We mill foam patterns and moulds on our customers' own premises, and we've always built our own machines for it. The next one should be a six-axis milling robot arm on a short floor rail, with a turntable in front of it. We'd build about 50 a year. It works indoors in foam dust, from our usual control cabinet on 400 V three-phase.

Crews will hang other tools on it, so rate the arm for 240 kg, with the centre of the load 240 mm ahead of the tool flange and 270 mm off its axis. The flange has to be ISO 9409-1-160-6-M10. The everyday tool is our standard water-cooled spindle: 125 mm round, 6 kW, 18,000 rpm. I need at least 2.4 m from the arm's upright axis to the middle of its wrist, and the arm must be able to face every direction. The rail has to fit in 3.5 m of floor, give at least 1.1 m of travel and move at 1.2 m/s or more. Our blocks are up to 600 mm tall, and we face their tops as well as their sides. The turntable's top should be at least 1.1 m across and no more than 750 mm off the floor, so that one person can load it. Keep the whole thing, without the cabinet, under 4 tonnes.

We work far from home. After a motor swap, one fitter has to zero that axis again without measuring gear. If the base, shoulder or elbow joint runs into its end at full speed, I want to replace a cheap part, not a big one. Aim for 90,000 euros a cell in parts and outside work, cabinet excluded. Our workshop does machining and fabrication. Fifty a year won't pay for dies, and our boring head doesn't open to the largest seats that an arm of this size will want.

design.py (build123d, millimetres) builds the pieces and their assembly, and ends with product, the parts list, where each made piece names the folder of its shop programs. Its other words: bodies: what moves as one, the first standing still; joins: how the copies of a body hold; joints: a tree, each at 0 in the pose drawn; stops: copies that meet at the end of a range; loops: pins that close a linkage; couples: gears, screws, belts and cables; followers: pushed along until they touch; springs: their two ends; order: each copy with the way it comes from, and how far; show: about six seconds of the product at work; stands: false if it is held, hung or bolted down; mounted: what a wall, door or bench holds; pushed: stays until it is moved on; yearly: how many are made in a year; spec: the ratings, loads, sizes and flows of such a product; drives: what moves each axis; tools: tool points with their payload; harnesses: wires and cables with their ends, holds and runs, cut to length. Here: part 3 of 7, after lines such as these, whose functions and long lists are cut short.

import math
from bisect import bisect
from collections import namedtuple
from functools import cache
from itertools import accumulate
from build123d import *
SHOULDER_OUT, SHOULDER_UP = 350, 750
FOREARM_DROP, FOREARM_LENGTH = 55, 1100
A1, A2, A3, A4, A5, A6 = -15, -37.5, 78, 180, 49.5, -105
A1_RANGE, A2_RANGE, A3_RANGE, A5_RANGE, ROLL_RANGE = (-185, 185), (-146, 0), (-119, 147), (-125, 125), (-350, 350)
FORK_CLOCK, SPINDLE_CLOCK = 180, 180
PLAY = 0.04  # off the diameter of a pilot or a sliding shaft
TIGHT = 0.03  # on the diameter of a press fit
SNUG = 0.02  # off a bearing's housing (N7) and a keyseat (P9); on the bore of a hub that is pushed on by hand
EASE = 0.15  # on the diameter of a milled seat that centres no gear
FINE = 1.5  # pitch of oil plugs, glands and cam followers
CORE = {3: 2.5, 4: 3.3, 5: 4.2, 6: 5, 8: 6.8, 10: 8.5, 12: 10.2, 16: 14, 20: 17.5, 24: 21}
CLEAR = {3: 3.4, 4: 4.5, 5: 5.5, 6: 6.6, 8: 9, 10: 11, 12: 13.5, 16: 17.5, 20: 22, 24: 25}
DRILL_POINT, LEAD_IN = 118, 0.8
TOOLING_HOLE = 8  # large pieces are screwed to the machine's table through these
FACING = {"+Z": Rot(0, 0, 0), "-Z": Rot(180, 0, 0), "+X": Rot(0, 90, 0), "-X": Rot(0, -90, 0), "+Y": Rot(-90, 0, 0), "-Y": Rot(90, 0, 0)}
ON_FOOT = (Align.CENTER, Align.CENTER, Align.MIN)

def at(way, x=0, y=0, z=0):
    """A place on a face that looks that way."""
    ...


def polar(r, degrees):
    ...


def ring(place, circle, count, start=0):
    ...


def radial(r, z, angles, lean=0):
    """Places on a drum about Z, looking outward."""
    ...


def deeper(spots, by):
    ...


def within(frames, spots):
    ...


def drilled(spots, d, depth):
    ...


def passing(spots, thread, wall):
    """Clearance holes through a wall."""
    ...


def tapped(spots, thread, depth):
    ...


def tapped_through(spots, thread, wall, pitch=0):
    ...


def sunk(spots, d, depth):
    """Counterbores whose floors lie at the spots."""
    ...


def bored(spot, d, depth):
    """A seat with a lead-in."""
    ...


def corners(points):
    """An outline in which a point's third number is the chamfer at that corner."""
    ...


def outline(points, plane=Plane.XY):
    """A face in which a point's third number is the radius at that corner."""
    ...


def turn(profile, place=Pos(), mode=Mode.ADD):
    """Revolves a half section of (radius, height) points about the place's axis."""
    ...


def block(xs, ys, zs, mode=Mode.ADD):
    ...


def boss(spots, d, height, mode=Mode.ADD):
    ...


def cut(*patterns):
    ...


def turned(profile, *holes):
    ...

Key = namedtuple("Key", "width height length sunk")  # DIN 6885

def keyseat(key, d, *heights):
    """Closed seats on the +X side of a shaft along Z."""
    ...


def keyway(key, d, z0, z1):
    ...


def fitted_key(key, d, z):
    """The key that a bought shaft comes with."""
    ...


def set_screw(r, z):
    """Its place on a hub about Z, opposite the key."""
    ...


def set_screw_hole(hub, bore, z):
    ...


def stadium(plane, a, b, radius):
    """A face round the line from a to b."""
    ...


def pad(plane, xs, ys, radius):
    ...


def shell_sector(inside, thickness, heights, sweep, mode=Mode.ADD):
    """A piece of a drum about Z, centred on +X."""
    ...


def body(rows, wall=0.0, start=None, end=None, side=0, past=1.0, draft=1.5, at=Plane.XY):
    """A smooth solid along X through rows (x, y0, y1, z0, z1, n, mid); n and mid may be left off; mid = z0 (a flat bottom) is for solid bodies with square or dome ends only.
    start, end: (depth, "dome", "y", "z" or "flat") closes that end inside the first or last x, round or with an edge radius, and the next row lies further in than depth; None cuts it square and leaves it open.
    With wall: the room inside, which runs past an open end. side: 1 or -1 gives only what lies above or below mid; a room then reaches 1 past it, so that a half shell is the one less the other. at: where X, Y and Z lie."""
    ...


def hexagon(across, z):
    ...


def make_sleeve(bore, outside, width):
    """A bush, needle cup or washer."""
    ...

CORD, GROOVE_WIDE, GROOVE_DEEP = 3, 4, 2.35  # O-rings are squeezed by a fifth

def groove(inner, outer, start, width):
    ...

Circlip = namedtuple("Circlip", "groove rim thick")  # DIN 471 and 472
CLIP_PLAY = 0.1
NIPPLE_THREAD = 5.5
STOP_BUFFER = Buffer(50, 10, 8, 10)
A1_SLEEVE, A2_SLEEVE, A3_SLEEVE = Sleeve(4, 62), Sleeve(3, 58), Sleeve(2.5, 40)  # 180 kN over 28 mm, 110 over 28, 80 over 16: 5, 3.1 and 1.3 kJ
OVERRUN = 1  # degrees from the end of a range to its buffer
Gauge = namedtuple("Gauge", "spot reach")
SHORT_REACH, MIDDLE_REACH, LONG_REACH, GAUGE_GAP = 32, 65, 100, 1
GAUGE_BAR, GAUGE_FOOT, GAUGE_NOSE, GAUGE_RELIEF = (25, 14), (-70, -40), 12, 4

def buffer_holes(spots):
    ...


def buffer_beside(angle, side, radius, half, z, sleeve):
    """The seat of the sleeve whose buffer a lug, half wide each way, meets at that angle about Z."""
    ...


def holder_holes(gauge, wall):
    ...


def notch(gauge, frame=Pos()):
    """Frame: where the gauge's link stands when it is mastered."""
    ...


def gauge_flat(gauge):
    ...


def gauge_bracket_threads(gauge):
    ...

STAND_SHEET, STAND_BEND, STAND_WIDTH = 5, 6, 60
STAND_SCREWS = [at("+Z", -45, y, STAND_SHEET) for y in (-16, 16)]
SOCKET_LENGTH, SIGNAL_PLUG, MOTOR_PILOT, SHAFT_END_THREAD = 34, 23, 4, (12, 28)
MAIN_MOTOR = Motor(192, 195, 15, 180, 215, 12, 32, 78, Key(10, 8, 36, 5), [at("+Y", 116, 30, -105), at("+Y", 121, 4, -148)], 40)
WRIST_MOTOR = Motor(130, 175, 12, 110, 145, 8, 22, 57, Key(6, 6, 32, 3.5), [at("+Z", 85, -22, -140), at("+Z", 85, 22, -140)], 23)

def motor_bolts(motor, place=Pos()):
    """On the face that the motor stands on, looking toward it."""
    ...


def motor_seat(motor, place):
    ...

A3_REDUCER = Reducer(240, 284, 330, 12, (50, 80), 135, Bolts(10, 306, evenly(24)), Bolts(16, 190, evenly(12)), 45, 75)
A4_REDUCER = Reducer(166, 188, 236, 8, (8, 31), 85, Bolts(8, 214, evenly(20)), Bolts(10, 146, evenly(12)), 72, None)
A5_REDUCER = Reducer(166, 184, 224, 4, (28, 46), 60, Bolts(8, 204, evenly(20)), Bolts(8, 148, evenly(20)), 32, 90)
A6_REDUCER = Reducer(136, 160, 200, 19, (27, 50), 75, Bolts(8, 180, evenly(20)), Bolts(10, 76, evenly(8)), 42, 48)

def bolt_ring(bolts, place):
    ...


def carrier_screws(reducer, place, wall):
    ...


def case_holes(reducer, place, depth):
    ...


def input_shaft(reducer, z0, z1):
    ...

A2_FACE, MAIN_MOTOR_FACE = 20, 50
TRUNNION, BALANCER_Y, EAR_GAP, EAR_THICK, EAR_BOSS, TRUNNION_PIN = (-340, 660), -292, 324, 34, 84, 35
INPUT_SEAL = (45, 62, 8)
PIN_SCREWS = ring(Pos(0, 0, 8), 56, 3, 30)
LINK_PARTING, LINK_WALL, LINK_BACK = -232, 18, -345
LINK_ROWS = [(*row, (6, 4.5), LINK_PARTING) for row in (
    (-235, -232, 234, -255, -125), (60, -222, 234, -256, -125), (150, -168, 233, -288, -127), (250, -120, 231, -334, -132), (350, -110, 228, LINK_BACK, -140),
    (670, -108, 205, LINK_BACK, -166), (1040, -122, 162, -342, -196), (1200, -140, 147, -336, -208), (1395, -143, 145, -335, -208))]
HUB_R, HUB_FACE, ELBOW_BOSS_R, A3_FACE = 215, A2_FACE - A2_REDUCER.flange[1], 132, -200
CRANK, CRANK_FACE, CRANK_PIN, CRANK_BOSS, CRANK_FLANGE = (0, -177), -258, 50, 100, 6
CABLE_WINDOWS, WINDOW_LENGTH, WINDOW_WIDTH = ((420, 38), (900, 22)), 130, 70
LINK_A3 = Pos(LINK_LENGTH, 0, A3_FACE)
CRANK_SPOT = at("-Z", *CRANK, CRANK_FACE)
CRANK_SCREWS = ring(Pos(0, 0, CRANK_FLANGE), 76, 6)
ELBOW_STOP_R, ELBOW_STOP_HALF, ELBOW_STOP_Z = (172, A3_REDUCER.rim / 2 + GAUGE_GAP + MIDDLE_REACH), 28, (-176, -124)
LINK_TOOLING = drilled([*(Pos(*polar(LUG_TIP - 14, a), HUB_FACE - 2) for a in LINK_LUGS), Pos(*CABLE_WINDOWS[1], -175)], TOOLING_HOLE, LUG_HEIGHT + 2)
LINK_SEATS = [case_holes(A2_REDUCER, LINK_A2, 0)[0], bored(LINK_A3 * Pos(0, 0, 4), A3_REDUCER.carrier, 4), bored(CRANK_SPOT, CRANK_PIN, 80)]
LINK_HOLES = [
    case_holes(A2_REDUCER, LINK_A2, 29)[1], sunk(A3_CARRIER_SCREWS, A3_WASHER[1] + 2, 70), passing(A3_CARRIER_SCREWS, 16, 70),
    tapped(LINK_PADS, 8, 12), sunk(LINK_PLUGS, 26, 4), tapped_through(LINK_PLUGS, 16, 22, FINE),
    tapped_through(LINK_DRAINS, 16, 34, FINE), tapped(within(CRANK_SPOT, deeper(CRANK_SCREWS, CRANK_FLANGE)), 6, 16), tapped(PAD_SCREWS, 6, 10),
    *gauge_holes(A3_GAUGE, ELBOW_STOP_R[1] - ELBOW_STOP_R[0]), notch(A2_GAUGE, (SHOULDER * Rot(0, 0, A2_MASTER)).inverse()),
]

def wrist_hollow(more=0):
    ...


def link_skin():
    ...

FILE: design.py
def link_room_section(x, y0, y1, z0, z1):
    low, high, wall = 0.6 * (LINK_PARTING - z0), 0.35 * (z1 - LINK_PARTING), LINK_WALL
    return outline([(y0 + wall, z0 + wall, low), (y1 - wall, z0 + wall, low), (y1 - wall, z1 - wall, high), (y0 + wall, z1 - wall, high)], Plane.YZ.offset(x))


@cache
def link_room():
    """The hollow, with the two openings that carry its core and pass the cables."""
    with BuildPart() as room:
        loft([link_room_section(*row[:5]) for row in LINK_ROWS[1:-1]], ruled=True)
        turn([(0, -238), (204, -238, 6), (204, -160), (0, -160)])
        turn([(0, -104), (126, -104, 12), (126, -26), (0, -26)], LINK_A3)
        turn([(0, LINK_BACK), (142, LINK_BACK), (146, -165), (HUB_R - 4, -165, 10), (HUB_R - 4, HUB_FACE), (0, HUB_FACE)], mode=Mode.SUBTRACT)  # round the oil room
        boss(deeper([CRANK_SPOT], 120), CRANK_BOSS, 120, Mode.SUBTRACT)
        boss(deeper([LINK_A3], 150), 230, 150, Mode.SUBTRACT)
        wrist_hollow(LINK_WALL)
        for x, y in CABLE_WINDOWS:
            reach = (WINDOW_LENGTH - WINDOW_WIDTH) / 2
            loft([stadium(Plane.XY.offset(z), (x - reach, y), (x + reach, y), WINDOW_WIDTH / 2 + more) for z, more in ((-290, 2), (-410, -2))])
    return room.part


def make_link_arm():
    with BuildPart() as link:
        add(link_skin())
        add(link_room(), mode=Mode.SUBTRACT)
        cut(LINK_TOOLING, *LINK_SEATS, *LINK_HOLES)
    return link.part


# ---------------------------------------------------------------- spring balancer: Z from the trunnions toward the crank pin

DRUM_D, DRUM_WALL, DRUM_Z = 270, 5.7, (-213, 350)
DRUM_BORE = DRUM_D / 2 - DRUM_WALL
YOKE_SIZE, YOKE_WIDTH, YOKE_THICK, YOKE_CORNER = EAR_GAP - 3, 298, 60, 68
ROD_D, ROD_BUSH, YOKE_BUSH, CRANK_BEARING = 45, (45, 50, 30), (35, 39, 20), (50, 90, 28)
ROD_CHROME = 0.02  # a side
ROD_GROUND = ROD_D - PLAY - 2 * ROD_CHROME
EYE_R, EYE_THICK, EYE_SHANK = 60, 40, 112
CRANK_ANGLE = math.radians(A2)
CRANK_AT = (SHOULDER_OUT + CRANK[0] * math.cos(CRANK_ANGLE) - CRANK[1] * math.sin(CRANK_ANGLE), SHOULDER_UP - CRANK[0] * math.sin(CRANK_ANGLE) - CRANK[1] * math.cos(CRANK_ANGLE))
BALANCER_SPAN = math.dist(CRANK_AT, TRUNNION)
BALANCER_RISE = math.degrees(math.atan2(CRANK_AT[1] - TRUNNION[1], CRANK_AT[0] - TRUNNION[0]))
PISTON_FACE, PISTON_THICK = -710, 20  # from the crank pin
Coil = namedtuple("Coil", "wire d turns")
# 76 N/mm together: 16 kN with the link upright, 33 kN with it level. Each spring goes from 330 to 680 MPa; the middle one is wound left-handed
OUTER_COIL, MIDDLE_COIL, INNER_COIL, SPRING_FREE = Coil(25, 254, 8.75), Coil(20, 200, 11.25), Coil(16, 156, 14.75), 750
SPRING_SEAT = DRUM_Z[1]
SPRING_FITTED = SPRING_SEAT - BALANCER_SPAN - PISTON_FACE
ROD_END, ROD_FLATS = PISTON_FACE + 16, (36, 26)  # across and long: rod and eye are drawn together on the bench at 600 N m, which preloads the stud with 150 kN
PISTON = [(12.5, ROD_END - PISTON_THICK, 1), (30, ROD_END - PISTON_THICK), (30, PISTON_FACE - PISTON_THICK, 1), (DRUM_BORE - 0.5, PISTON_FACE - PISTON_THICK, 2), (DRUM_BORE - 0.5, PISTON_FACE, 2), (59, PISTON_FACE), (59, PISTON_FACE + 8, 2),
          (42, PISTON_FACE + 8), (42, ROD_END + 8, 2), (ROD_D / 2 + PLAY, ROD_END + 8, 1), (ROD_D / 2 + PLAY, ROD_END), (12.5, ROD_END)]
GUIDE_RING = (DRUM_BORE - 2.7, PISTON_FACE - 13, 5.6)  # floor radius, start, width
PISTON_VENTS = drilled(ring(Pos(0, 0, PISTON_FACE + 8), 100, 2), 10, PISTON_THICK + 9)
# Four tie rods hold the cap on. Should the rod ever part, they catch the piston: its 5.5 kJ stretch them by 14 mm, at 400 kN
END_D, END_THICK, END_RECESS, END_LOBE, TIE_CIRCLE, TIE_LENGTH = 284, 20, 3, 22, 296, 620
HEAD_FRONT, CAP_BACK = DRUM_Z[1] + END_THICK - END_RECESS, DRUM_Z[0] - END_THICK + END_RECESS
TIE_NUTS = ring(at("-Z", z=CAP_BACK), TIE_CIRCLE, 4, 45)
JACK_THREAD = [at("-Z", z=CAP_BACK)]  # a screw in place of its plug pushes the piston out, and takes the springs' force off the pins
GUIDE_D, GUIDE_Z, WIPER = 92, (HEAD_FRONT - 43, HEAD_FRONT + 4), (45, 55, 7)
DRUM_HEAD_HOLES = [
    bored(at("-Z", z=HEAD_FRONT - END_THICK), DRUM_D + 2 * EASE, END_RECESS), bored(at("-Z", z=SPRING_SEAT), GUIDE_D, END_THICK - END_RECESS), tapped_through(ring(Pos(0, 0, HEAD_FRONT), TIE_CIRCLE, 4, 45), 16, END_THICK)]
DRUM_CAP_HOLES = [bored(Pos(0, 0, CAP_BACK + END_THICK), DRUM_D + 2 * EASE, END_RECESS), passing(TIE_NUTS, 16, END_THICK), tapped_through(JACK_THREAD, 16, END_THICK - END_RECESS, FINE)]
ROD_GUIDE = [(ROD_BUSH[1] / 2, GUIDE_Z[0], 1), ((GUIDE_D - EASE) / 2, GUIDE_Z[0], 1), ((GUIDE_D - EASE) / 2, HEAD_FRONT), (52, HEAD_FRONT), (52, GUIDE_Z[1], 1),
             (WIPER[1] / 2, GUIDE_Z[1], 0.5), (WIPER[1] / 2, GUIDE_Z[1] - WIPER[2]), (ROD_BUSH[1] / 2, GUIDE_Z[1] - WIPER[2])]
GUIDE_NIPPLE, GREASE_WAY = Pos(0, -38, GUIDE_Z[1]), 3  # it feeds the room between bush and wiper; the head covers the cross hole's mouth
ROD_GUIDE_HOLES = [tapped([GUIDE_NIPPLE], 6, NIPPLE_THREAD + 2), drilled([GUIDE_NIPPLE], GREASE_WAY, 15), drilled(radial(GUIDE_D / 2, GUIDE_Z[1] - 14, [-90]), GREASE_WAY, (GUIDE_D - ROD_D) / 2)]
YOKE_TIES = passing(ring(Pos(0, 0, YOKE_THICK / 2), TIE_CIRCLE, 4, 45), 16, YOKE_THICK)
YOKE_SEATS = [at("+Y", y=YOKE_SIZE / 2), at("-Y", y=-YOKE_SIZE / 2)]
YOKE_HOLES = [bored(seat, YOKE_BUSH[1], YOKE_BUSH[2] + 1) for seat in YOKE_SEATS]
ROD_HOLES = [tapped([at("+Z", z=-EYE_SHANK), at("-Z", z=ROD_END)], 24, 46)]
EYE_HOLES = [bored(at("-Y", y=-EYE_THICK / 2), CRANK_BEARING[1] - SNUG, (EYE_THICK + CRANK_BEARING[2]) / 2), bored(at("+Y", y=EYE_THICK / 2), 80, 15), tapped([at("-Z", z=-EYE_SHANK)], 24, 46)]
PIN_BEARING = CRANK_FACE - BALANCER_Y - CRANK_BEARING[2] / 2
SHRINK = 0.08  # the pin goes in chilled, and stays tight in the warm link
PIN_SEAT, PIN_JOURNAL, PIN_END = (CRANK_PIN + SHRINK) / 2, CRANK_PIN / 2 + TIGHT / 4, PIN_BEARING + CRANK_BEARING[2] - 0.5
CRANK_PIN_PROFILE = [(0, -76), (PIN_SEAT, -76, 1.5), (PIN_SEAT, 0), (44, 0), (44, CRANK_FLANGE, 0.5), (31, CRANK_FLANGE), (31, PIN_BEARING), (PIN_JOURNAL, PIN_BEARING), (PIN_JOURNAL, PIN_END, 1), (0, PIN_END)]
CRANK_PIN_HOLES = [tapped([Pos(0, 0, PIN_END)], 16, 30), passing(CRANK_SCREWS, 6, CRANK_FLANGE)]
PIN_WASHER = [(8.75, 0), (31, 0), (31, 6, 1), (8.75, 6)]
TRUNNION_PROFILE = [(0, -EAR_THICK - 20), (TRUNNION_PIN / 2 - PLAY / 2, -EAR_THICK - 20, 1.5), (TRUNNION_PIN / 2 - PLAY / 2, 0), (36, 0), (36, 8, 1), (0, 8)]
TRUNNION_NIPPLE = Pos(0, 0, 8)  # the grease goes through the pin, and out along the bush
TRUNNION_HOLES = [passing(PIN_SCREWS, 6, 8), tapped([TRUNNION_NIPPLE], 6, NIPPLE_THREAD + 2), drilled([at("-Z", z=TRUNNION_PROFILE[0][1])], CORE[6], -TRUNNION_PROFILE[0][1])]


def make_balancer_drum():
    return turned([(DRUM_BORE, DRUM_Z[0]), (DRUM_D / 2, DRUM_Z[0]), (DRUM_D / 2, DRUM_Z[1]), (DRUM_BORE, DRUM_Z[1])])


def drum_end(z, *holes):
    with BuildPart() as plate:
        with BuildSketch(Plane.XY.offset(z)) as plan:
            Circle(END_D / 2)
            with PolarLocations(TIE_CIRCLE / 2, 4, 45):
                Circle(END_LOBE)
            fillet([v for v in plan.vertices() if abs(math.hypot(v.X, v.Y) - END_D / 2) < 0.01 and abs(v.Y) > 1], 30)
        extrude(amount=END_THICK)
        cut(*holes)
    return plate.part


def make_balancer_head():
    return drum_end(HEAD_FRONT - END_THICK, *DRUM_HEAD_HOLES)


def make_balancer_cap():
    return drum_end(CAP_BACK, *DRUM_CAP_HOLES)


def make_rod_guide():
    return turned(ROD_GUIDE, *ROD_GUIDE_HOLES)


def make_balancer_yoke():
    with BuildPart() as yoke:
        extrude(outline(corners([(sx * YOKE_WIDTH / 2, sy * YOKE_SIZE / 2, YOKE_CORNER) for sx, sy in ((-1, -1), (1, -1), (1, 1), (-1, 1))])), YOKE_THICK / 2, both=True)
        Cylinder(DRUM_D / 2 + 0.05, YOKE_THICK, mode=Mode.SUBTRACT)
        cut(YOKE_TIES, *YOKE_HOLES)
    return yoke.part


def make_balancer_rod():
    with BuildPart() as rod:
        boss(Pos(0, 0, ROD_END), ROD_GROUND, -ROD_END - EYE_SHANK)
        for side in (-1, 1):
            block((-ROD_D, ROD_D), (side * ROD_FLATS[0] / 2, side * ROD_D), (-EYE_SHANK - ROD_FLATS[1], -EYE_SHANK), Mode.SUBTRACT)
        cut(*ROD_HOLES)
    return rod.part


def make_balancer_piston():
    with BuildPart() as piston:
        turn(PISTON)
        groove(GUIDE_RING[0], DRUM_BORE, *GUIDE_RING[1:])
        cut(PISTON_VENTS)
    return piston.part


def make_guide_ring():
    with BuildPart() as half:
        shell_sector(GUIDE_RING[0], 2.5, (0, GUIDE_RING[2] - PLAY), 178)
    return half.part


def coil_spring(coil):
    """The room that the coils take up as fitted."""
    return turned([(coil.d / 2 - coil.wire, 0), (coil.d / 2, 0), (coil.d / 2, SPRING_FITTED), (coil.d / 2 - coil.wire, SPRING_FITTED)])


def make_outer_spring():
    return coil_spring(OUTER_COIL)


def make_middle_spring():
    return coil_spring(MIDDLE_COIL)


def make_inner_spring():
    return coil_spring(INNER_COIL)


def make_rod_eye(stock=0):
    with BuildPart() as eye:
        with BuildSketch(Plane.XZ) as side:
            Circle(EYE_R)
            Rectangle(56, EYE_SHANK + stock, align=(Align.CENTER, Align.MAX))
            fillet([v for v in side.vertices() if -EYE_R < v.Y < -1], 20)
        extrude(amount=EYE_THICK / 2, both=True)
        cut(*EYE_HOLES)
    return eye.part


def make_crank_pin():
    return turned(CRANK_PIN_PROFILE, *CRANK_PIN_HOLES)


def make_pin_washer():
    return turned(PIN_WASHER)


def make_trunnion_pin():
    return turned(TRUNNION_PROFILE, *TRUNNION_HOLES)


# ---------------------------------------------------------------- forearm: X along A4 from under A3, Z up

FOREARM_REAR, FOREARM_FRONT, TUBE_R, FOREARM_SPIGOT = -185, 554, 118, 170
FOREARM_ROWS = [(x, low, high, -half, half, n, 0) for x, low, high, half, n in (
    (FOREARM_REAR, -252, 252, 80, 7), (-120, -240, 246, 81, 7), (0, -212, 222, 85, 6), (130, -180, 176, 102, 4.2), (260, -146, 134, 121, 2.7), (400, -123, 121, 121, 2.05), (530, -117, 117, 117, 2))]
FOREARM_ROOM_ROWS = [(x, low, high, -half, half, n, 0) for x, low, high, half, n in (
    (-78, -208, 215, 62, 5), (60, -175, 180, 72, 4.5), (175, -146, 138, 88, 3.4), (270, -122, 112, 100, 2.6), (370, -108, 104, 101, 2.1), (440, -102, 102, 100, 2), (505, -84, 84, 84, 2))]
ELBOW_R, ELBOW_FACE = 168, A3_FACE + A3_REDUCER.flange[1]
SCOOP = [(-118, MAIN_MOTOR_FACE, 10), (150, MAIN_MOTOR_FACE, 120), (335, 128), (335, 200), (-130, 200)]
SCOOP_Z, LEDGE_END = (-62, 172), 85
WRIST_MOTOR_PITCH, MOTOR_PLATE_THICK, BELT_ROOM_R, BULKHEAD = 155.25, 15, 56, -100
SIDE_CAP_X, SIDE_CAP_D, SIDE_CAP_Y = 432, 110, 104
SHAFT_BEARING = (60, 85, 13)
BOX_X, BOX_FLOOR, BOX_ROLL = 80, 320, 4
BOX_PADS = [(230, 160), (-55, 248)]  # x, height
FOREARM_A3 = at("+Y", 0, A3_FACE, FOREARM_DROP)
A3_MOTOR = at("-Y", 0, MAIN_MOTOR_FACE, FOREARM_DROP) * Rot(0, 0, 180)
A3_SEAL = at("-Y", 0, A3_FACE + A3_REDUCER.height + 1, FOREARM_DROP)
WRIST_MOTORS = [at("+X", FOREARM_REAR - MOTOR_PLATE_THICK, 0, k * WRIST_MOTOR_PITCH) * Rot(0, 0, 90) for k in (1, 0, -1)]  # A4, A5, A6
PLATE_SCREWS = [at("-X", FOREARM_REAR - MOTOR_PLATE_THICK, sy * y, sz * z) for y, z in ((68, WRIST_MOTOR_PITCH / 2), (32, 232)) for sy in (-1, 1) for sz in (-1, 1)]
WRIST_BODY_SCREWS = ring(at("+X", FOREARM_FRONT + 36), 208, 10)
BRACKET_SCREWS = [[at("+Z", x + dx, 0, z) for dx in (-28, 28)] for x, z in BOX_PADS]
SIDE_CAP = at("+Y", SIDE_CAP_X, SIDE_CAP_Y)
FOREARM_BOSSES = [at("+Y", 64, 98, -96), at("+Y", -60, 88, -96), at("+Y", 300, 96, -104), at("+Z", 315, 62, 122), at("+Z", 212, 52, 142)]
FOREARM_CLIPS = [at("+Y", 154, 66, 152) * Rot(0, 0, 10), at("+Y", -60, 86, 198)]
FOREARM_STAND = Pos(364, -48, 130) * Rot(0, 0, -13)
FOREARM_PLUGS = within(FOREARM_A3, radial(ELBOW_R - 2, A3_REDUCER.height - 1, (-60,)))
A3_BUFFERS = [FOREARM_A3 * buffer_beside(180 - end + side * OVERRUN, side, 201, ELBOW_STOP_HALF, sum(ELBOW_STOP_Z) / 2 - A3_FACE, A3_SLEEVE) for end, side in zip(A3_RANGE, (1, -1))]
STOP_LUG = [(-26, -26, 6), (28, -26, 8), (28, 55, 30), (-20, 118), (-62, 118), (-62, 36), (-26, 36, 4)]  # one block from buffer to buffer; about each: away from A3, toward the forearm
RETAINER_SHEET = 3
RETAINER_SCREWS = ring(at("-X", BULKHEAD - RETAINER_SHEET), 97, 4, 45)
FOREARM_TOOLING = drilled([at(way, x, side * 80, z) for way, side in (("+Y", 1), ("-Y", -1)) for x, z in ((-130, -229), (-130, 234), (70, -183))], TOOLING_HOLE, 82)
FOREARM_SEATS = [
    case_holes(A3_REDUCER, FOREARM_A3, 0)[0], bored(A3_SEAL, *INPUT_SEAL[1:]), bored(A3_SEAL * Pos(0, 0, -INPUT_SEAL[2]), 52, 24),
    motor_seat(MAIN_MOTOR, A3_MOTOR), bored(A3_MOTOR * at("-Z", z=MOTOR_PILOT + 0.5), 52, 14), bored(SIDE_CAP * Pos(0, 0, 20), SIDE_CAP_D, 45),
    bored(at("+X", FOREARM_FRONT), FOREARM_SPIGOT + EASE, 10), bored(at("-X", BULKHEAD), SHAFT_BEARING[1] - SNUG, SHAFT_BEARING[2]),
]
FOREARM_HOLES = [
    case_holes(A3_REDUCER, FOREARM_A3, 24)[1], tapped(motor_bolts(MAIN_MOTOR, A3_MOTOR), 12, 24), tapped(deeper(PLATE_SCREWS, MOTOR_PLATE_THICK), 8, 23),
    tapped(deeper(WRIST_BODY_SCREWS, 36), 10, 22), tapped(sum(BRACKET_SCREWS, []), 8, 18), tapped(FOREARM_BOSSES, 10, 14),
    tapped(FOREARM_CLIPS + within(FOREARM_STAND, deeper(STAND_SCREWS, STAND_SHEET)), 8, 14),
    sunk(FOREARM_PLUGS, 26, 6), tapped_through(FOREARM_PLUGS, 16, 24, FINE), tapped(deeper(RETAINER_SCREWS, RETAINER_SHEET), 5, 11), buffer_holes(A3_BUFFERS),
]


@cache
def forearm_skin():
    with BuildPart() as forearm:
        add(body(FOREARM_ROWS, at=Plane.XZ))
        turn([(0, 500), (TUBE_R - 6, 500), (TUBE_R, 512), (TUBE_R, FOREARM_FRONT), (0, FOREARM_FRONT)], FACING["+X"])
        turn([(0, 0), (ELBOW_R + 3, 0), (ELBOW_R, -ELBOW_FACE), (0, -ELBOW_FACE)], at("-Y", z=FOREARM_DROP))
        extrude(outline(SCOOP, Plane.XY.offset(SCOOP_Z[0])), SCOOP_Z[1] - SCOOP_Z[0], mode=Mode.SUBTRACT)
        block((LEDGE_END, 150), (MAIN_MOTOR_FACE, 120), (SCOOP_Z[1] - 1, 220), Mode.SUBTRACT)  # the ledge over the motor would run out to a knife edge
        for x, z in BOX_PADS:
            extrude(pad(Plane.XY.offset(z), (x - 48, x + 48), (-24, 24), 10), -36)
        extrude(FOREARM_STAND * pad(Plane.XY, (-72, 0), (-32, 32), 8), -60)
        for spot in FOREARM_BOSSES + FOREARM_CLIPS:
            turn([(0, -32), (22, -32), (16, 0), (0, 0)], spot)
        loft([spot * Rot(flip, 0, 0) * outline(STOP_LUG) for spot, flip in zip(A3_BUFFERS, (0, 180))])
    return forearm.part


@cache
def forearm_room():
    with BuildPart() as room:
        add(body(FOREARM_ROOM_ROWS, at=Plane.XZ))
        boss(at("-Y", 0, -36, FOREARM_DROP), 2 * ELBOW_R - 2, 100, Mode.SUBTRACT)
        extrude(Pos(8, -14) * outline(SCOOP, Plane.XY.offset(SCOOP_Z[0] - 16)), 300, mode=Mode.SUBTRACT)
        boss(deeper(motor_bolts(MAIN_MOTOR, A3_MOTOR), 19), 28, 19, Mode.SUBTRACT)
        boss(at("+X", 480), FOREARM_SPIGOT - 10, 160)
        boss(at("+X", BULKHEAD - 5), 70, 200)
        extrude(stadium(Plane.YZ.offset(BULKHEAD), (0, -WRIST_MOTOR_PITCH), (0, WRIST_MOTOR_PITCH), BELT_ROOM_R), -160)
    return room.part


def make_forearm():
    with BuildPart() as forearm:
        add(forearm_skin())
        add(forearm_room(), mode=Mode.SUBTRACT)
        cut(FOREARM_TOOLING, *FOREARM_SEATS, *FOREARM_HOLES)
    return forearm.part


def make_bearing_retainer():
    with BuildPart() as retainer:
        with BuildSketch(Plane.YZ.offset(BULKHEAD)):
            Circle(BELT_ROOM_R - 1.5)
            Circle(SHAFT_BEARING[1] / 2 - 3, mode=Mode.SUBTRACT)
        extrude(amount=-RETAINER_SHEET)
        cut(passing(RETAINER_SCREWS, 5, RETAINER_SHEET))
    return retainer.part


# The outer motors slide in slots, and are levered outward to tighten the belts; their screws go into bars sunk in the plate's inside
BELT_SETTING, NUT_BAR, NUT_BAR_SINK = 3, (16, 120, 8), 9
BOLT_SQUARE = WRIST_MOTOR.circle / math.sqrt(2)
NUT_BARS = [place * Pos(side * BOLT_SQUARE / 2, 0, MOTOR_PLATE_THICK - NUT_BAR_SINK) for place in WRIST_MOTORS[::2] for side in (-1, 1)]
NUT_BAR_HOLES = [tapped_through([at("-Z", y=side * BOLT_SQUARE / 2) for side in (-1, 1)], 8, NUT_BAR[2])]
MOTOR_PLATE_HOLES = [
    bored(WRIST_MOTORS[1] * FACING["-Z"], WRIST_MOTOR.pilot + EASE, MOTOR_PLATE_THICK), passing(PLATE_SCREWS, 8, MOTOR_PLATE_THICK),
    tapped_through(motor_bolts(WRIST_MOTOR, WRIST_MOTORS[1]), 8, MOTOR_PLATE_THICK),
]


def setting_slot(spot, width, length=0):
    """On the plate's inside."""
    _, y, z = spot.position
    reach = length / 2 + BELT_SETTING
    return stadium(Plane.YZ.offset(FOREARM_REAR), (y, z - reach), (y, z + reach), width / 2).face()


PILOT_SLOTS = [setting_slot(place, WRIST_MOTOR.pilot + EASE) for place in WRIST_MOTORS[::2]]
BOLT_SLOTS = [setting_slot(spot, CLEAR[8]) for place in WRIST_MOTORS[::2] for spot in motor_bolts(WRIST_MOTOR, place)]
BAR_POCKETS = [setting_slot(spot, NUT_BAR[0] + 1, NUT_BAR[1]) for spot in NUT_BARS]


def make_motor_plate():
    with BuildPart() as plate:
        extrude(pad(Plane.YZ.offset(FOREARM_REAR), (-79, 79), (-248, 248), 36), -MOTOR_PLATE_THICK)
        extrude(PILOT_SLOTS + BOLT_SLOTS, -MOTOR_PLATE_THICK, mode=Mode.SUBTRACT)
        extrude(BAR_POCKETS, -NUT_BAR_SINK, mode=Mode.SUBTRACT)
        cut(*MOTOR_PLATE_HOLES)
    return plate.part


def make_nut_bar():
    with BuildPart() as bar:
        Box(*NUT_BAR, align=ON_FOOT)
        cut(*NUT_BAR_HOLES)
    return bar.part


# ---------------------------------------------------------------- wrist drive train

BELT_PITCH, BELT_LINE, BELT_WIDTH, BELT_THICK = 8, 0.7, 20, 2.5  # HTD 8M
GROOVE_R, GROOVE_DEPTH, GROOVE_FLANK, GROOVE_TIP = 2.65, 3.6, 8, 0.9  # ISO 13050 H8M: floor radius, depth, degrees of each flank, tip radius
PULLEY_FACE, PULLEY_RIM = 22, 2
TUBE_KEY, QUILL_KEY, SHAFT_KEY = Key(8, 5, 20, 2.5), Key(8, 5, 16, 2.5), Key(5, 5, 20, 3)
TUBE_BEARING, BEARING_SUNK = (45, 68, 12), 5  # in the A4 pulley, behind a circlip
A4_CLIP, A6_CLIP, PULLEY_CLIP = Circlip(57, 69, 2), Circlip(42.5, 52, 1.75), Circlip(71, 60, 2.5)
Pulley = namedtuple("Pulley", "teeth bore key hub length screw rim seat", defaults=[0, 3, None])  # pressed on, unless it has a set screw at that height
MOTOR_PULLEY = Pulley(24, WRIST_MOTOR.shaft, WRIST_MOTOR.key, 44, 56, screw=31)
A4_PULLEY = Pulley(36, 60, TUBE_KEY, 76, 46, seat=TUBE_BEARING)
A6_PULLEY = Pulley(36, 45, TUBE_KEY, 64, 33, screw=28)
QUILL_PULLEY = Pulley(26, 35, QUILL_KEY, 44, 34)
SHAFT_PULLEY = Pulley(26, 15, SHAFT_KEY, 28, 26, rim=0)  # the inner belt slides off over it
IDLER_D, IDLER_HUB, IDLER_LENGTH, IDLER_RISE, IDLER_THROW, IDLER_FOOT, IDLER_SINK = 52, 28, 27, 30.5, 2.5, 123.5, 9
IDLER_SHIFT = 25  # each way from the middle of the belts, so that each idler has its own screw
PULLEY_START, A4_PULLEY_X = FOREARM_REAR + 2, FOREARM_REAR + 2 + MOTOR_PULLEY.length - PULLEY_FACE
MITRE_X = -236  # from the wrist centre
QUILL_Z, QUILL_BORE, NEEDLES = (44, 148), 21, (15, 21, 14)  # from the mitre gears' apex
STUB_Z, CROSS_SHAFT_Z = (20, 175), (-100, 175)
QUILL_BEARING, SWING_BEARING, SWING_SEAL = (35, 62, 14), (95, 120, 13), (95, 120, 8)
CARTRIDGE_D, CARTRIDGE_Z, CARTRIDGE_SEAT, CARTRIDGE_RIM = 95, (64, 114), 106, 122
Mitre = namedtuple("Mitre", "teeth face bore key hub front back")
MITRE_MODULE = 2
LARGE_MITRE, SMALL_MITRE = Mitre(44, 13, 35, QUILL_KEY, 44, 44, 64), Mitre(22, 8, 15, SHAFT_KEY, 28, 20, 43)
THRUST_WASHER, SET_COLLAR, MITRE_SCREW = (15.1, 28, 0.95), (15, 25, 12), 37
A4_FACE, A4_PILOT = 721, 5
APEX = FOREARM_LENGTH + MITRE_X
DRIVE_SLOT, TUBE_SEAT = 30, 36
A4_ENTRY, A6_ENTRY, A5_ENTRY, FUNNEL = 48, 32, 24, 1.5  # as the wrist goes on, the tubes enter one after the other, each over a chamfer
# The tubes stay as drawn at the mill. Those of A4 and A6 carry their fits on turned stubs, which are ground after welding; that of A5 is drilled out at its ends, and ground
Tube = namedtuple("Tube", "d bore")
A4_TUBE, A6_TUBE, A5_TUBE = Tube(60, 54), Tube(40, 35), Tube(25, 13)
STUB_COLLAR, STUB_SOCKET, STUB_PLAY = 16, 10, 0.3

TUBE_BEARING_X = A4_PULLEY_X + BEARING_SUNK
A4_SHOULDER, A6_SHOULDER = BULKHEAD + SHAFT_BEARING[2], TUBE_BEARING_X + TUBE_BEARING[2]  # each tube's bearing lies between its shoulder and a circlip
A4_TUBE_X, A6_TUBE_X, A5_TUBE_X = (A6_SHOULDER + 1, 634), (PULLEY_START + PULLEY_FACE - A6_PULLEY.length, APEX - QUILL_Z[1] + A6_ENTRY), (-135, APEX - STUB_Z[1] + A5_ENTRY)
QUILL_KEYS, STUB_KEYS, CROSS_KEYS = (54, 135), (32, 163), (-82, 163)
A4_TUBE_KEYS, A6_TUBE_KEYS, COUPLING_KEYS = (A4_TUBE_X[0] + 13, A4_TUBE_X[1] - 14), (A6_TUBE_X[0] + 16,), (A5_TUBE_X[0] + 13,)


def clip_groove(clip, face):
    """Floor radius, start and width, behind a bearing's face."""
    return clip.groove / 2, face - clip.thick - CLIP_PLAY, clip.thick + CLIP_PLAY


A4_GROOVE, A6_GROOVE, PULLEY_GROOVE = clip_groove(A4_CLIP, BULKHEAD), clip_groove(A6_CLIP, TUBE_BEARING_X), clip_groove(PULLEY_CLIP, BEARING_SUNK)


def pulley_radius(pulley):
    return pulley.teeth * BELT_PITCH / math.pi / 2 - BELT_LINE


def pulley_profile(pulley):
    r, bore, back = pulley_radius(pulley), (pulley.bore + (SNUG if pulley.screw else -TIGHT)) / 2, PULLEY_FACE + PULLEY_RIM
    rim = [(r + pulley.rim, PULLEY_FACE), (r + pulley.rim, back), (pulley.hub / 2, back)] if pulley.rim else [(pulley.hub / 2, PULLEY_FACE)]
    mouth = [(bore, 0, 0.5)]
    if pulley.seat:
        seat, depth = (pulley.seat[1] - TIGHT) / 2, BEARING_SUNK + pulley.seat[2]
        mouth = [(bore, depth), (seat, depth), (seat, 0, 0.5)]
    return [(r, 0), (r, PULLEY_FACE), *rim, (pulley.hub / 2, pulley.length, 0.5), (bore, pulley.length, 0.5), *mouth]


def pulley_holes(pulley):
    return [set_screw_hole(pulley.hub, pulley.bore, pulley.screw)] if pulley.screw else []


def groove_side(pulley, inset=0):
    """One side of the groove on +X, or a line inset from it: floor, both ends of the flank, middle and end of the tip's rounding."""
    crest, floor = pulley_radius(pulley) - GROOVE_TIP, Vector(pulley_radius(pulley) - GROOVE_DEPTH + GROOVE_R, 0)
    along, across = Vector(*polar(1, GROOVE_FLANK)), Vector(*polar(1, GROOVE_FLANK + 90))
    aside = floor.dot(across) + GROOVE_R + GROOVE_TIP
    tip = across * aside + along * math.sqrt(crest ** 2 - aside ** 2)
    rounding = (-across, (tip.normalized() - across).normalized(), tip.normalized())
    return [floor + out * (GROOVE_R - inset) for out in (Vector(-1, 0), across)] + [tip + out * (GROOVE_TIP + inset) for out in rounding]


def pulley_outline(pulley):
    floor, *left = groove_side(pulley)
    right, step = [Vector(p.X, -p.Y) for p in left], 360 / pulley.teeth
    edges = [Edge.make_three_point_arc(left[0], floor, right[0]), Edge.make_three_point_arc(left[3], polar(pulley_radius(pulley), step / 2), right[3].rotate(Axis.Z, step))]
    for side in (left, right):
        edges += [Edge.make_line(*side[:2]), Edge.make_three_point_arc(*side[1:])]
    return Face(Wire.combine([edge.rotate(Axis.Z, k * step) for k in range(pulley.teeth) for edge in edges], 1e-6)[0])


def toothed_pulley(pulley):
    with BuildPart() as wheel:
        turn([(p[0] - 2 * GROOVE_R, p[1]) if k < 2 else p for k, p in enumerate(pulley_profile(pulley))])
        with BuildSketch():
            add(pulley_outline(pulley))
            Circle(pulley_radius(pulley) - 2 * GROOVE_R - 1, mode=Mode.SUBTRACT)
        extrude(amount=PULLEY_FACE)
        keyway(pulley.key, pulley.bore, 0, pulley.length)
        if pulley.seat:
            groove(pulley.bore / 2, *PULLEY_GROOVE)
        cut(*pulley_holes(pulley))
    return wheel.part


def make_motor_pulley():
    return toothed_pulley(MOTOR_PULLEY)


def make_a4_pulley():
    return toothed_pulley(A4_PULLEY)


def make_a6_pulley():
    return toothed_pulley(A6_PULLEY)


def make_quill_pulley():
    return toothed_pulley(QUILL_PULLEY)


def make_shaft_pulley():
    return toothed_pulley(SHAFT_PULLEY)


def make_belt(first, second, span):
    """From a pulley at the origin to one on +X; only its back is drawn."""
    lean = math.degrees(math.acos((pulley_radius(first) - pulley_radius(second)) / span))

    def loop(extra):
        near = [polar(pulley_radius(first) + extra, a) for a in (lean, 180, -lean)]
        far = [(span + x, y) for x, y in (polar(pulley_radius(second) + extra, a) for a in (-lean, 0, lean))]
        return Face(Wire([Edge.make_three_point_arc(*near), Edge.make_line(near[2], far[0]), Edge.make_three_point_arc(*far), Edge.make_line(far[2], near[0])]))

    with BuildPart() as belt:
        extrude(loop(BELT_THICK), BELT_WIDTH, dir=(0, 0, 1))
        extrude(loop(PLAY), BELT_WIDTH, dir=(0, 0, 1), mode=Mode.SUBTRACT)
    return belt.part


def make_wrist_belt():
    """The idler presses one strand in; only its back is drawn."""
    r, span = pulley_radius(QUILL_PULLEY), -MITRE_X
    both = r + BELT_THICK + PLAY + IDLER_D / 2
    idler = span / 2 - IDLER_SHIFT
    dip, climb = (math.degrees(math.asin(both / math.hypot(run, IDLER_RISE)) - math.atan2(IDLER_RISE, run)) for run in (idler, span - idler))

    def loop(extra):
        near = [polar(r + extra, a) for a in (90 - dip, 180, -90)]
        far = [(span + x, y) for x, y in (polar(r + extra, a) for a in (-90, 0, 90 + climb))]
        under = [(idler + x, IDLER_RISE + y) for x, y in (polar(both - r - extra, a - 90) for a in (climb, 0, -dip))]
        return Face(Wire([edge for arc, after in ((near, far), (far, under), (under, near)) for edge in (Edge.make_three_point_arc(*arc), Edge.make_line(arc[2], after[0]))]))

    with BuildPart() as belt:
        extrude(loop(BELT_THICK), BELT_WIDTH, dir=(0, 0, 1))
        extrude(loop(PLAY), BELT_WIDTH, dir=(0, 0, 1), mode=Mode.SUBTRACT)
    return belt.part


def make_idler_hub():
    """Turned about its bolt to tighten the belt."""
    with BuildPart() as hub:
        boss(Pos(), IDLER_HUB, IDLER_LENGTH)
        boss(Pos(0, 0, 8), IDLER_HUB + 10, IDLER_LENGTH - 16)  # bearing
        boss(Pos(IDLER_THROW, 0), CLEAR[8], IDLER_LENGTH, Mode.SUBTRACT)
        boss(Pos(IDLER_THROW, 0, IDLER_LENGTH - IDLER_SINK), 14, IDLER_SINK, Mode.SUBTRACT)
        extrude(Pos(-9, 0) * hexagon(5, 0), IDLER_LENGTH, mode=Mode.SUBTRACT)
    return hub.part


def make_idler_roller():
    r, bore, low, high = IDLER_D / 2, (IDLER_HUB + PLAY) / 2, (IDLER_LENGTH - PULLEY_FACE) / 2, (IDLER_LENGTH + PULLEY_FACE) / 2
    with BuildPart() as roller:
        turn([(bore, low - PULLEY_RIM), (r + 3, low - PULLEY_RIM), (r + 3, low), (r, low), (r, high), (r + 3, high), (r + 3, high + PULLEY_RIM), (bore, high + PULLEY_RIM)])
        boss(Pos(0, 0, 8 - PLAY), IDLER_HUB + 10 + PLAY, IDLER_LENGTH - 16 + 2 * PLAY, Mode.SUBTRACT)
    return roller.part


def make_set_collar():
    bore, outside, width = SET_COLLAR
    with BuildPart() as collar:
        add(make_sleeve(bore + PLAY, outside, width))
        boss(set_screw(0, width / 2), 5, outside, Mode.SUBTRACT)
    return collar.part


def drive_slot(key, end, way):
    """An open slot with a flared mouth in a tube's end, which slides over a key."""
    half, root = (key.width + PLAY) / 2, end + way * (DRIVE_SLOT - key.width / 2)
    side = [(half, root), (half, end + way * 2 * FUNNEL), (half + FUNNEL, end), (half + FUNNEL, end - way * key.width)]
    flanks = Wire.make_polygon(side + [(-y, z) for y, z in side[::-1]], close=False)
    return Plane.YZ * Face(Wire([*flanks.edges(), Edge.make_three_point_arc((-half, root), (0, root + way * half), side[0])]))


A4_JOURNAL, A6_JOURNAL = ((pulley.bore + TIGHT / 2) / 2 for pulley in (A4_PULLEY, A6_PULLEY))
A6_SOCKET, A5_SOCKET, A4_NOSE = LARGE_MITRE.bore / 2 + PLAY, (SMALL_MITRE.bore + 1.5 * PLAY) / 2, A4_TUBE_X[1] - A4_ENTRY - 4
A4_PIPE_X, A6_PIPE_X = (A4_SHOULDER + STUB_COLLAR - STUB_SOCKET, A4_NOSE - STUB_COLLAR + STUB_SOCKET), (A6_SHOULDER + STUB_COLLAR - STUB_SOCKET, A6_TUBE_X[1] - TUBE_SEAT)
A4_STUB_BORE, A4_COLLAR, A6_COLLAR, A6_NOSE = 26, 32.5, 24.5, 22.5  # radii


def stub_socket(tube, end, way, outside, inside):
    """Where a stub takes the end of its tube."""
    r, mouth = (tube.d + STUB_PLAY) / 2, end + way * STUB_SOCKET
    return [(outside, mouth, 0.5), (r, mouth), (r, end), (inside, end)]


A4_REAR_STUB = [(A4_STUB_BORE, A4_TUBE_X[0]), (A4_JOURNAL, A4_TUBE_X[0], LEAD_IN), (A4_JOURNAL, A4_SHOULDER), (A4_COLLAR, A4_SHOULDER), *stub_socket(A4_TUBE, A4_PIPE_X[0], 1, A4_COLLAR, A4_STUB_BORE)]
A4_FRONT_STUB = [(A4_STUB_BORE, A4_TUBE_X[1]), (A4_JOURNAL, A4_TUBE_X[1], LEAD_IN), (A4_JOURNAL, A4_NOSE), (A4_COLLAR, A4_NOSE), *stub_socket(A4_TUBE, A4_PIPE_X[1], -1, A4_COLLAR, A4_STUB_BORE)]
A6_REAR_STUB = [(A6_TUBE.bore / 2, A6_TUBE_X[0], 0.5), (A6_JOURNAL, A6_TUBE_X[0], LEAD_IN), (A6_JOURNAL, A6_SHOULDER), (A6_COLLAR, A6_SHOULDER), *stub_socket(A6_TUBE, A6_PIPE_X[0], 1, A6_COLLAR, A6_TUBE.bore / 2)]
A6_FRONT_STUB = [(A6_SOCKET, A6_TUBE_X[1], FUNNEL), (A6_NOSE, A6_TUBE_X[1], LEAD_IN), *stub_socket(A6_TUBE, A6_PIPE_X[1], -1, A6_NOSE, A6_SOCKET)]
A5_TUBE_PROFILE = [(A5_TUBE.bore / 2, A5_TUBE_X[0] + TUBE_SEAT), (A5_SOCKET, A5_TUBE_X[0] + TUBE_SEAT), (A5_SOCKET, A5_TUBE_X[0], 0.5), (A5_TUBE.d / 2, A5_TUBE_X[0]),
                   (A5_TUBE.d / 2, A5_TUBE_X[1]), (A5_SOCKET, A5_TUBE_X[1], FUNNEL), (A5_SOCKET, A5_TUBE_X[1] - TUBE_SEAT), (A5_TUBE.bore / 2, A5_TUBE_X[1] - TUBE_SEAT)]
A6_TUBE_SLOTS = [drive_slot(QUILL_KEY, A6_TUBE_X[1], -1)]
A5_TUBE_SLOTS = [drive_slot(SHAFT_KEY, end, inward) for end, inward in zip(A5_TUBE_X, (1, -1))]
A5_TUBE_BORES = drilled([at("-Z", z=A5_TUBE_X[0]), at("+Z", z=A5_TUBE_X[1])], SMALL_MITRE.bore - 0.5, TUBE_SEAT + 3)


def plain_tube(tube, ends):
    return turned([(tube.bore / 2, ends[0]), (tube.d / 2, ends[0]), (tube.d / 2, ends[1]), (tube.bore / 2, ends[1])])


def make_a4_tube():
    return plain_tube(A4_TUBE, A4_PIPE_X)


def make_a6_tube():
    return plain_tube(A6_TUBE, A6_PIPE_X)


def make_a4_rear_stub():
    with BuildPart() as stub:
        turn(A4_REAR_STUB)
        groove(A4_GROOVE[0], A4_COLLAR, *A4_GROOVE[1:])
        keyseat(TUBE_KEY, A4_PULLEY.bore, A4_TUBE_KEYS[0])
    return stub.part


def make_a4_front_stub():
    with BuildPart() as stub:
        turn(A4_FRONT_STUB)
        keyseat(TUBE_KEY, A4_PULLEY.bore, A4_TUBE_KEYS[1])
    return stub.part


def make_a6_rear_stub():
    with BuildPart() as stub:
        turn(A6_REAR_STUB)
        groove(A6_GROOVE[0], A6_COLLAR, *A6_GROOVE[1:])
        keyseat(TUBE_KEY, A6_PULLEY.bore, *A6_TUBE_KEYS)
    return stub.part


def make_a6_front_stub():
    with BuildPart() as stub:
        turn(A6_FRONT_STUB)
        extrude(A6_TUBE_SLOTS, A6_PULLEY.bore, dir=(1, 0, 0), mode=Mode.SUBTRACT)
    return stub.part


def make_a5_tube():
    with BuildPart() as tube:
        turn(A5_TUBE_PROFILE)
        cut(A5_TUBE_BORES)
        extrude(A5_TUBE_SLOTS, A5_TUBE.d, dir=(1, 0, 0), mode=Mode.SUBTRACT)
    return tube.part


COUPLING_MOUTH = FOREARM_REAR - MOTOR_PLATE_THICK + 8
COUPLING_PIN = 2 * A5_SOCKET + TIGHT
COUPLING = [(WRIST_MOTOR.shaft / 2 + SNUG / 2, COUPLING_MOUTH, 0.5), (16.5, COUPLING_MOUTH, 1), (16.5, A5_TUBE_X[0], 1), (COUPLING_PIN / 2, A5_TUBE_X[0]), (COUPLING_PIN / 2, A5_TUBE_X[0] + 28, 1), (0, A5_TUBE_X[0] + 28),
            (0, A5_TUBE_X[0] - 7), (WRIST_MOTOR.shaft / 2 + SNUG / 2, A5_TUBE_X[0] - 7)]
COUPLING_SLOT, COUPLING_SCREW = A5_TUBE_X[0] - 10, COUPLING_MOUTH + 25
COUPLING_HOLE = set_screw_hole(2 * COUPLING[1][0], WRIST_MOTOR.shaft, COUPLING_SCREW)


def make_a5_coupling():
    with BuildPart() as coupling:
        turn(COUPLING)
        extrude(stadium(Plane.YZ, (0, COUPLING_MOUTH - 6), (0, COUPLING_SLOT), WRIST_MOTOR.key.width / 2), 20, mode=Mode.SUBTRACT)
        keyseat(SHAFT_KEY, SMALL_MITRE.bore, *COUPLING_KEYS)
        cut(COUPLING_HOLE)
    return coupling.part


QUILL_R, CUP_R = LARGE_MITRE.bore / 2 + TIGHT / 4, QUILL_BORE / 2 - TIGHT / 4
QUILL = [(CUP_R, QUILL_Z[0], 0.5), (QUILL_R, QUILL_Z[0], 0.8), (QUILL_R, QUILL_Z[1], FUNNEL), (CUP_R, QUILL_Z[1], 0.5), (CUP_R, QUILL_Z[1] - 14), (9, QUILL_Z[1] - 14), (9, QUILL_Z[0] + 14), (CUP_R, QUILL_Z[0] + 14)]


def make_quill():
    with BuildPart() as quill:
        turn(QUILL)
        keyseat(QUILL_KEY, LARGE_MITRE.bore, *QUILL_KEYS)
    return quill.part


SHAFT_D = SMALL_MITRE.bore + SNUG / 2


def plain_shaft(ends, stock=0):
    r = SHAFT_D / 2 + stock
    return [(0, ends[0]), (r, ends[0], LEAD_IN + stock), (r, ends[1], FUNNEL + stock), (0, ends[1])]


def make_stub_shaft():
    with BuildPart() as shaft:
        turn(plain_shaft(STUB_Z))
        keyseat(SHAFT_KEY, SMALL_MITRE.bore, *STUB_KEYS)
    return shaft.part


def make_cross_shaft():
    with BuildPart() as shaft:
        turn(plain_shaft(CROSS_SHAFT_Z))
        keyseat(SHAFT_KEY, SMALL_MITRE.bore, *CROSS_KEYS)
    return shaft.part


CARTRIDGE_R = (QUILL_BEARING[1] - SNUG) / 2
CARTRIDGE = [(CARTRIDGE_R, CARTRIDGE_Z[0], 0.5), (CARTRIDGE_D / 2 - PLAY / 4, CARTRIDGE_Z[0], 1), (CARTRIDGE_D / 2 - PLAY / 4, CARTRIDGE_SEAT), (CARTRIDGE_RIM / 2, CARTRIDGE_SEAT), (CARTRIDGE_RIM / 2, CARTRIDGE_Z[1], 0.5),
             (CARTRIDGE_R, CARTRIDGE_Z[1], 0.5), (CARTRIDGE_R, CARTRIDGE_Z[1] - QUILL_BEARING[2]), (28, CARTRIDGE_Z[1] - QUILL_BEARING[2]), (28, CARTRIDGE_Z[0] + QUILL_BEARING[2]), (CARTRIDGE_R, CARTRIDGE_Z[0] + QUILL_BEARING[2])]
CARTRIDGE_SCREWS = ring(Pos(0, 0, CARTRIDGE_Z[1]), 109, 4, 45)
CARTRIDGE_HOLES = [passing(CARTRIDGE_SCREWS, 5, 8)]
CARTRIDGE_GROOVE = (CARTRIDGE_D / 2 - GROOVE_DEEP, CARTRIDGE_SEAT - 9, GROOVE_WIDE)  # floor radius, start, width


def make_bearing_cartridge():
    with BuildPart() as cartridge:
        turn(CARTRIDGE)
        groove(CARTRIDGE_GROOVE[0], CARTRIDGE_D / 2, *CARTRIDGE_GROOVE[1:])
        cut(*CARTRIDGE_HOLES)
    return cartridge.part


def make_mitre_gear(gear):
    """The pitch cone's apex is the origin; the first tooth is on +X."""
    m, slant = MITRE_MODULE, math.sqrt(0.5)
    heel = m * gear.teeth / 2 / slant
    toe = 1 - gear.face / heel

    def point(height, side, share):
        half = math.pi * m / 4 - 0.06 - height * math.tan(math.radians(20)) - 1.7 * height * height / heel * (height > 0)
        return Vector((heel + height) * slant, side * min(half, 1.05 * m), (heel - height) * slant) * share

    heights = (-1.5 * m, -0.7 * m, 0, 0.5 * m, m)
    tooth = Solid.make_loft([Wire.make_polygon([point(h, 1, share) for h in heights] + [point(h, -1, share) for h in heights[::-1]]) for share in (1, toe)], ruled=True)
    root_heel, root_toe = point(-1.25 * m, 0, 1.01), point(-1.25 * m, 0, toe - 0.01)
    with BuildPart() as wheel:
        turn([(gear.bore / 2, gear.front), (root_toe.X - gear.front + root_toe.Z, gear.front), (root_toe.X, root_toe.Z), (root_heel.X, root_heel.Z), (root_heel.X - 5, root_heel.Z + 5), (gear.hub / 2, root_heel.Z + 5), (gear.hub / 2, gear.back), (gear.bore / 2, gear.back)])
        with PolarLocations(0, gear.teeth):
            add(tooth)
        keyway(gear.key, gear.bore, 0, gear.back)
        if gear is SMALL_MITRE:
            boss(set_screw(0, MITRE_SCREW), 5, gear.hub / 2, Mode.SUBTRACT)
    return wheel.part


def make_a4_input():
    mouth, bore = A4_FACE - A4_TUBE_X[1] + A4_ENTRY, (A4_PULLEY.bore + 2 * PLAY) / 2
    floor = mouth - A4_ENTRY - 2
    with BuildPart() as sleeve:
        input_shaft(A4_REDUCER, 10, mouth)
        turn([(0, 0), (26, 0), (26, floor), (bore, floor), (bore, mouth - 4 * FUNNEL), (bore + 2 * FUNNEL, mouth), (0, mouth)], mode=Mode.SUBTRACT)
        keyway(TUBE_KEY._replace(width=TUBE_KEY.width + PLAY), A4_PULLEY.bore, floor, mouth)
    return sleeve.part


def make_a5_input():
    with BuildPart() as sleeve:
        input_shaft(A5_REDUCER, 12, A5_REDUCER.height)
        boss(Pos(), SMALL_MITRE.bore + PLAY, A5_REDUCER.height, Mode.SUBTRACT)
        keyway(SHAFT_KEY, SMALL_MITRE.bore, 0, A5_REDUCER.height)
    return sleeve.part


def make_a6_input():
    with BuildPart() as shaft:
        input_shaft(A6_REDUCER, 10, A6_FACE - LARGE_MITRE.back)
        boss(Pos(0, 0, 20), LARGE_MITRE.bore, A6_FACE - LARGE_MITRE.front - 20)
        fitted_key(QUILL_KEY, LARGE_MITRE.bore, A6_FACE - QUILL_KEYS[0])
    return shaft.part


# ---------------------------------------------------------------- wrist housings

WRIST_BODY_FRONT, WRIST_SEAM = A4_FACE - A4_REDUCER.flange[1], 628
WRIST_BODY = [(75, FOREARM_FRONT - 7, 1), (FOREARM_SPIGOT / 2 - PLAY / 2, FOREARM_FRONT - 7, 1), (FOREARM_SPIGOT / 2 - PLAY / 2, FOREARM_FRONT), (TUBE_R, FOREARM_FRONT, 2), (TUBE_R, WRIST_BODY_FRONT, 1.5),
              (A4_REDUCER.body / 2, WRIST_BODY_FRONT, 1), (A4_REDUCER.body / 2, 612), (75, 612)]
WRIST_GROOVE = (TUBE_R - 1.5, WRIST_SEAM, 3)  # floor radius, start, width
A4_PLACE = at("-X", A4_FACE)
WRIST_GAUGE_ANGLE = 54
FORK_R = 96
A4_GAUGE = Gauge(radial(FORK_R + GAUGE_GAP + SHORT_REACH, WRIST_BODY_FRONT - GAUGE_FOOT[1], [WRIST_GAUGE_ANGLE])[0] * Rot(0, 0, 180), SHORT_REACH)
WRIST_BODY_HOLES = [
    sunk(within(FACING["+X"].inverse(), WRIST_BODY_SCREWS), 17, 100), passing(within(FACING["+X"].inverse(), WRIST_BODY_SCREWS), 10, 36),
    tapped(bolt_ring(A4_REDUCER.case_bolts, Pos(0, 0, WRIST_BODY_FRONT)), 8, 20), gauge_bracket_threads(A4_GAUGE),
]


def make_wrist_body():
    floor, start, width = WRIST_GROOVE
    with BuildPart() as housing:
        turn(WRIST_BODY)
        groove(floor, TUBE_R, start, width)
        gauge_flat(A4_GAUGE)
        cut(*WRIST_BODY_HOLES)
    return housing.part


# The fork and the swing housing have their origin at the wrist centre.
FORK_SEAT = A4_FACE - FOREARM_LENGTH
FORK_REAR = FORK_SEAT - A4_PILOT
FORK_ROWS = [(-335, -92, 92, -92, 92, 2, 0), (-295, -112, 104, -94, 94, 2.6, 0), (-230, -140, 124, -94, 94, 4, 0), (-130, -146, 143, -94, 94, 5.5, 0), (0, -146, 148, -93, 93, 6, 0)]
FORK_GAP = [(120, -130), (-229, -130), (-142, -12, 30), (-142, 12, 30), (-229, 130), (120, 130)]
BELT_CHEEK, BELT_FLOOR, BELT_RIM, BELT_CASE_R, BELT_POCKET_R, BELT_COVER_THICK = -104, -120, -179, 79, 64, 10
A5_FACE, CHEEK_FACE, CHEEK_RECESS, CHEEK_BORE = 116, 152, 11, 80
SWING_R, SWING_SIDE, NOSE_R, A6_FACE = 118, -88, 100, 195
SWING_FACE, NOSE_FACE = A5_FACE - A5_REDUCER.flange[1], A6_FACE - A6_REDUCER.flange[1]
A5_PLACE, A6_PLACE = at("-Y", y=A5_FACE), at("-X", A6_FACE)
CARTRIDGES = [at("-X", MITRE_X), at("-Y", MITRE_X), at("-Y")]
CARTRIDGE_BORES = [(CARTRIDGE_D + 0.1, 48)] * 2 + [(CARTRIDGE_D, 18)]  # the third cartridge is a trunnion of A5, and sits in an H7 seat
A4_CARRIER_SCREWS = bolt_ring(A4_REDUCER.carrier_bolts, at("-X", FORK_SEAT - A4_REDUCER.height))
CHEEK_WALL = CHEEK_FACE - CHEEK_RECESS - A5_FACE
A5_CARRIER_SCREWS = carrier_screws(A5_REDUCER, A5_PLACE, CHEEK_WALL)
CHEEK_CAP_PLACE = at("+Y", y=CHEEK_FACE - CHEEK_RECESS)
CHEEK_CAP_SCREWS = ring(Pos(0, 0, 5), 100, 4, 45)
COVER_RING = (BELT_CASE_R + BELT_POCKET_R) / 2
COVER_SCREWS = [at("-Y", x, BELT_RIM - 5, z) for x, z in (
    *(polar(COVER_RING, a) for a in range(-90, 91, 45)), *((MITRE_X - x, z) for x, z in (polar(COVER_RING, a) for a in range(-90, 91, 45))),
    *((MITRE_X * k / 4, side * COVER_RING) for k in (1, 2, 3) for side in (-1, 1)))]
NOSE_PAD = NOSE_R + 2
A5_BUFFERS = [Rot(0, end - side * OVERRUN, 0) * at(way, 128, 0, side * (NOSE_PAD + STOP_BUFFER.height)) for end, side, way in zip(A5_RANGE, (1, -1), ("-Z", "+Z"))]
FORK_PLUGS = [at(way, -260, 10, side * 94) for way, side in (("+Z", 1), ("-Z", -1))]
FORK_MOUNTS = [spot for y in (-26, 44) for spot in ring(Pos(-246, y, 94), 24, 3)]  # for a user's hose holder
A5_GAUGE = Gauge(at("+Y", -SWING_R, SWING_FACE + GAUGE_GAP + MIDDLE_REACH), MIDDLE_REACH)
IDLER_SPOTS = [at("-Y", MITRE_X / 2 + side * IDLER_SHIFT, -IDLER_FOOT - step, IDLER_RISE) * Rot(0, 0, turn_by) for side, step, turn_by in ((-1, 0, 0), (1, IDLER_LENGTH, 180))]
IDLER_POSTS, IDLER_BOSS = within(IDLER_SPOTS, [Pos(IDLER_THROW, 0)]), 26
FORK_TOOLING = drilled([*FORK_PLUGS, Pos(-156, -60, 20)], TOOLING_HOLE, 42)
FORK_SEATS = [
    bored(at("-X", FORK_REAR), A4_REDUCER.carrier + SNUG, A4_PILOT), bored(at("-X", FORK_SEAT), CARTRIDGE_RIM + 1, MITRE_X - CARTRIDGE_SEAT - FORK_SEAT),
    *(bored(place * Pos(0, 0, -BELT_FLOOR), CARTRIDGE_RIM + 1, -BELT_FLOOR - CARTRIDGE_SEAT) for place in CARTRIDGES[1:]),
    *(bored(place * Pos(0, 0, CARTRIDGE_SEAT), *bore) for place, bore in zip(CARTRIDGES, CARTRIDGE_BORES)),
    bored(at("+Y", y=CHEEK_FACE), 170, CHEEK_RECESS), bored(CHEEK_CAP_PLACE, CHEEK_BORE, CHEEK_WALL + 3),
]
FORK_HOLES = [
    tapped(deeper(A4_CARRIER_SCREWS, A4_REDUCER.height), 10, 28), tapped(within(CARTRIDGES, deeper(CARTRIDGE_SCREWS, 8)), 5, 10), passing(A5_CARRIER_SCREWS, 8, CHEEK_WALL),
    tapped(within(CHEEK_CAP_PLACE, deeper(CHEEK_CAP_SCREWS, 5)), 5, 13), tapped(deeper(COVER_SCREWS, 5), 5, 13),
    buffer_holes(A5_BUFFERS), tapped_through(FORK_PLUGS, 16, 30, FINE), *holder_holes(A5_GAUGE, 14), tapped_through(IDLER_POSTS, 8, IDLER_FOOT + BELT_CHEEK),
    notch(A4_GAUGE, Rot(FORK_CLOCK, 0, 0) * at("+X", -FOREARM_LENGTH)), tapped(FORK_MOUNTS, 6, 12),
]
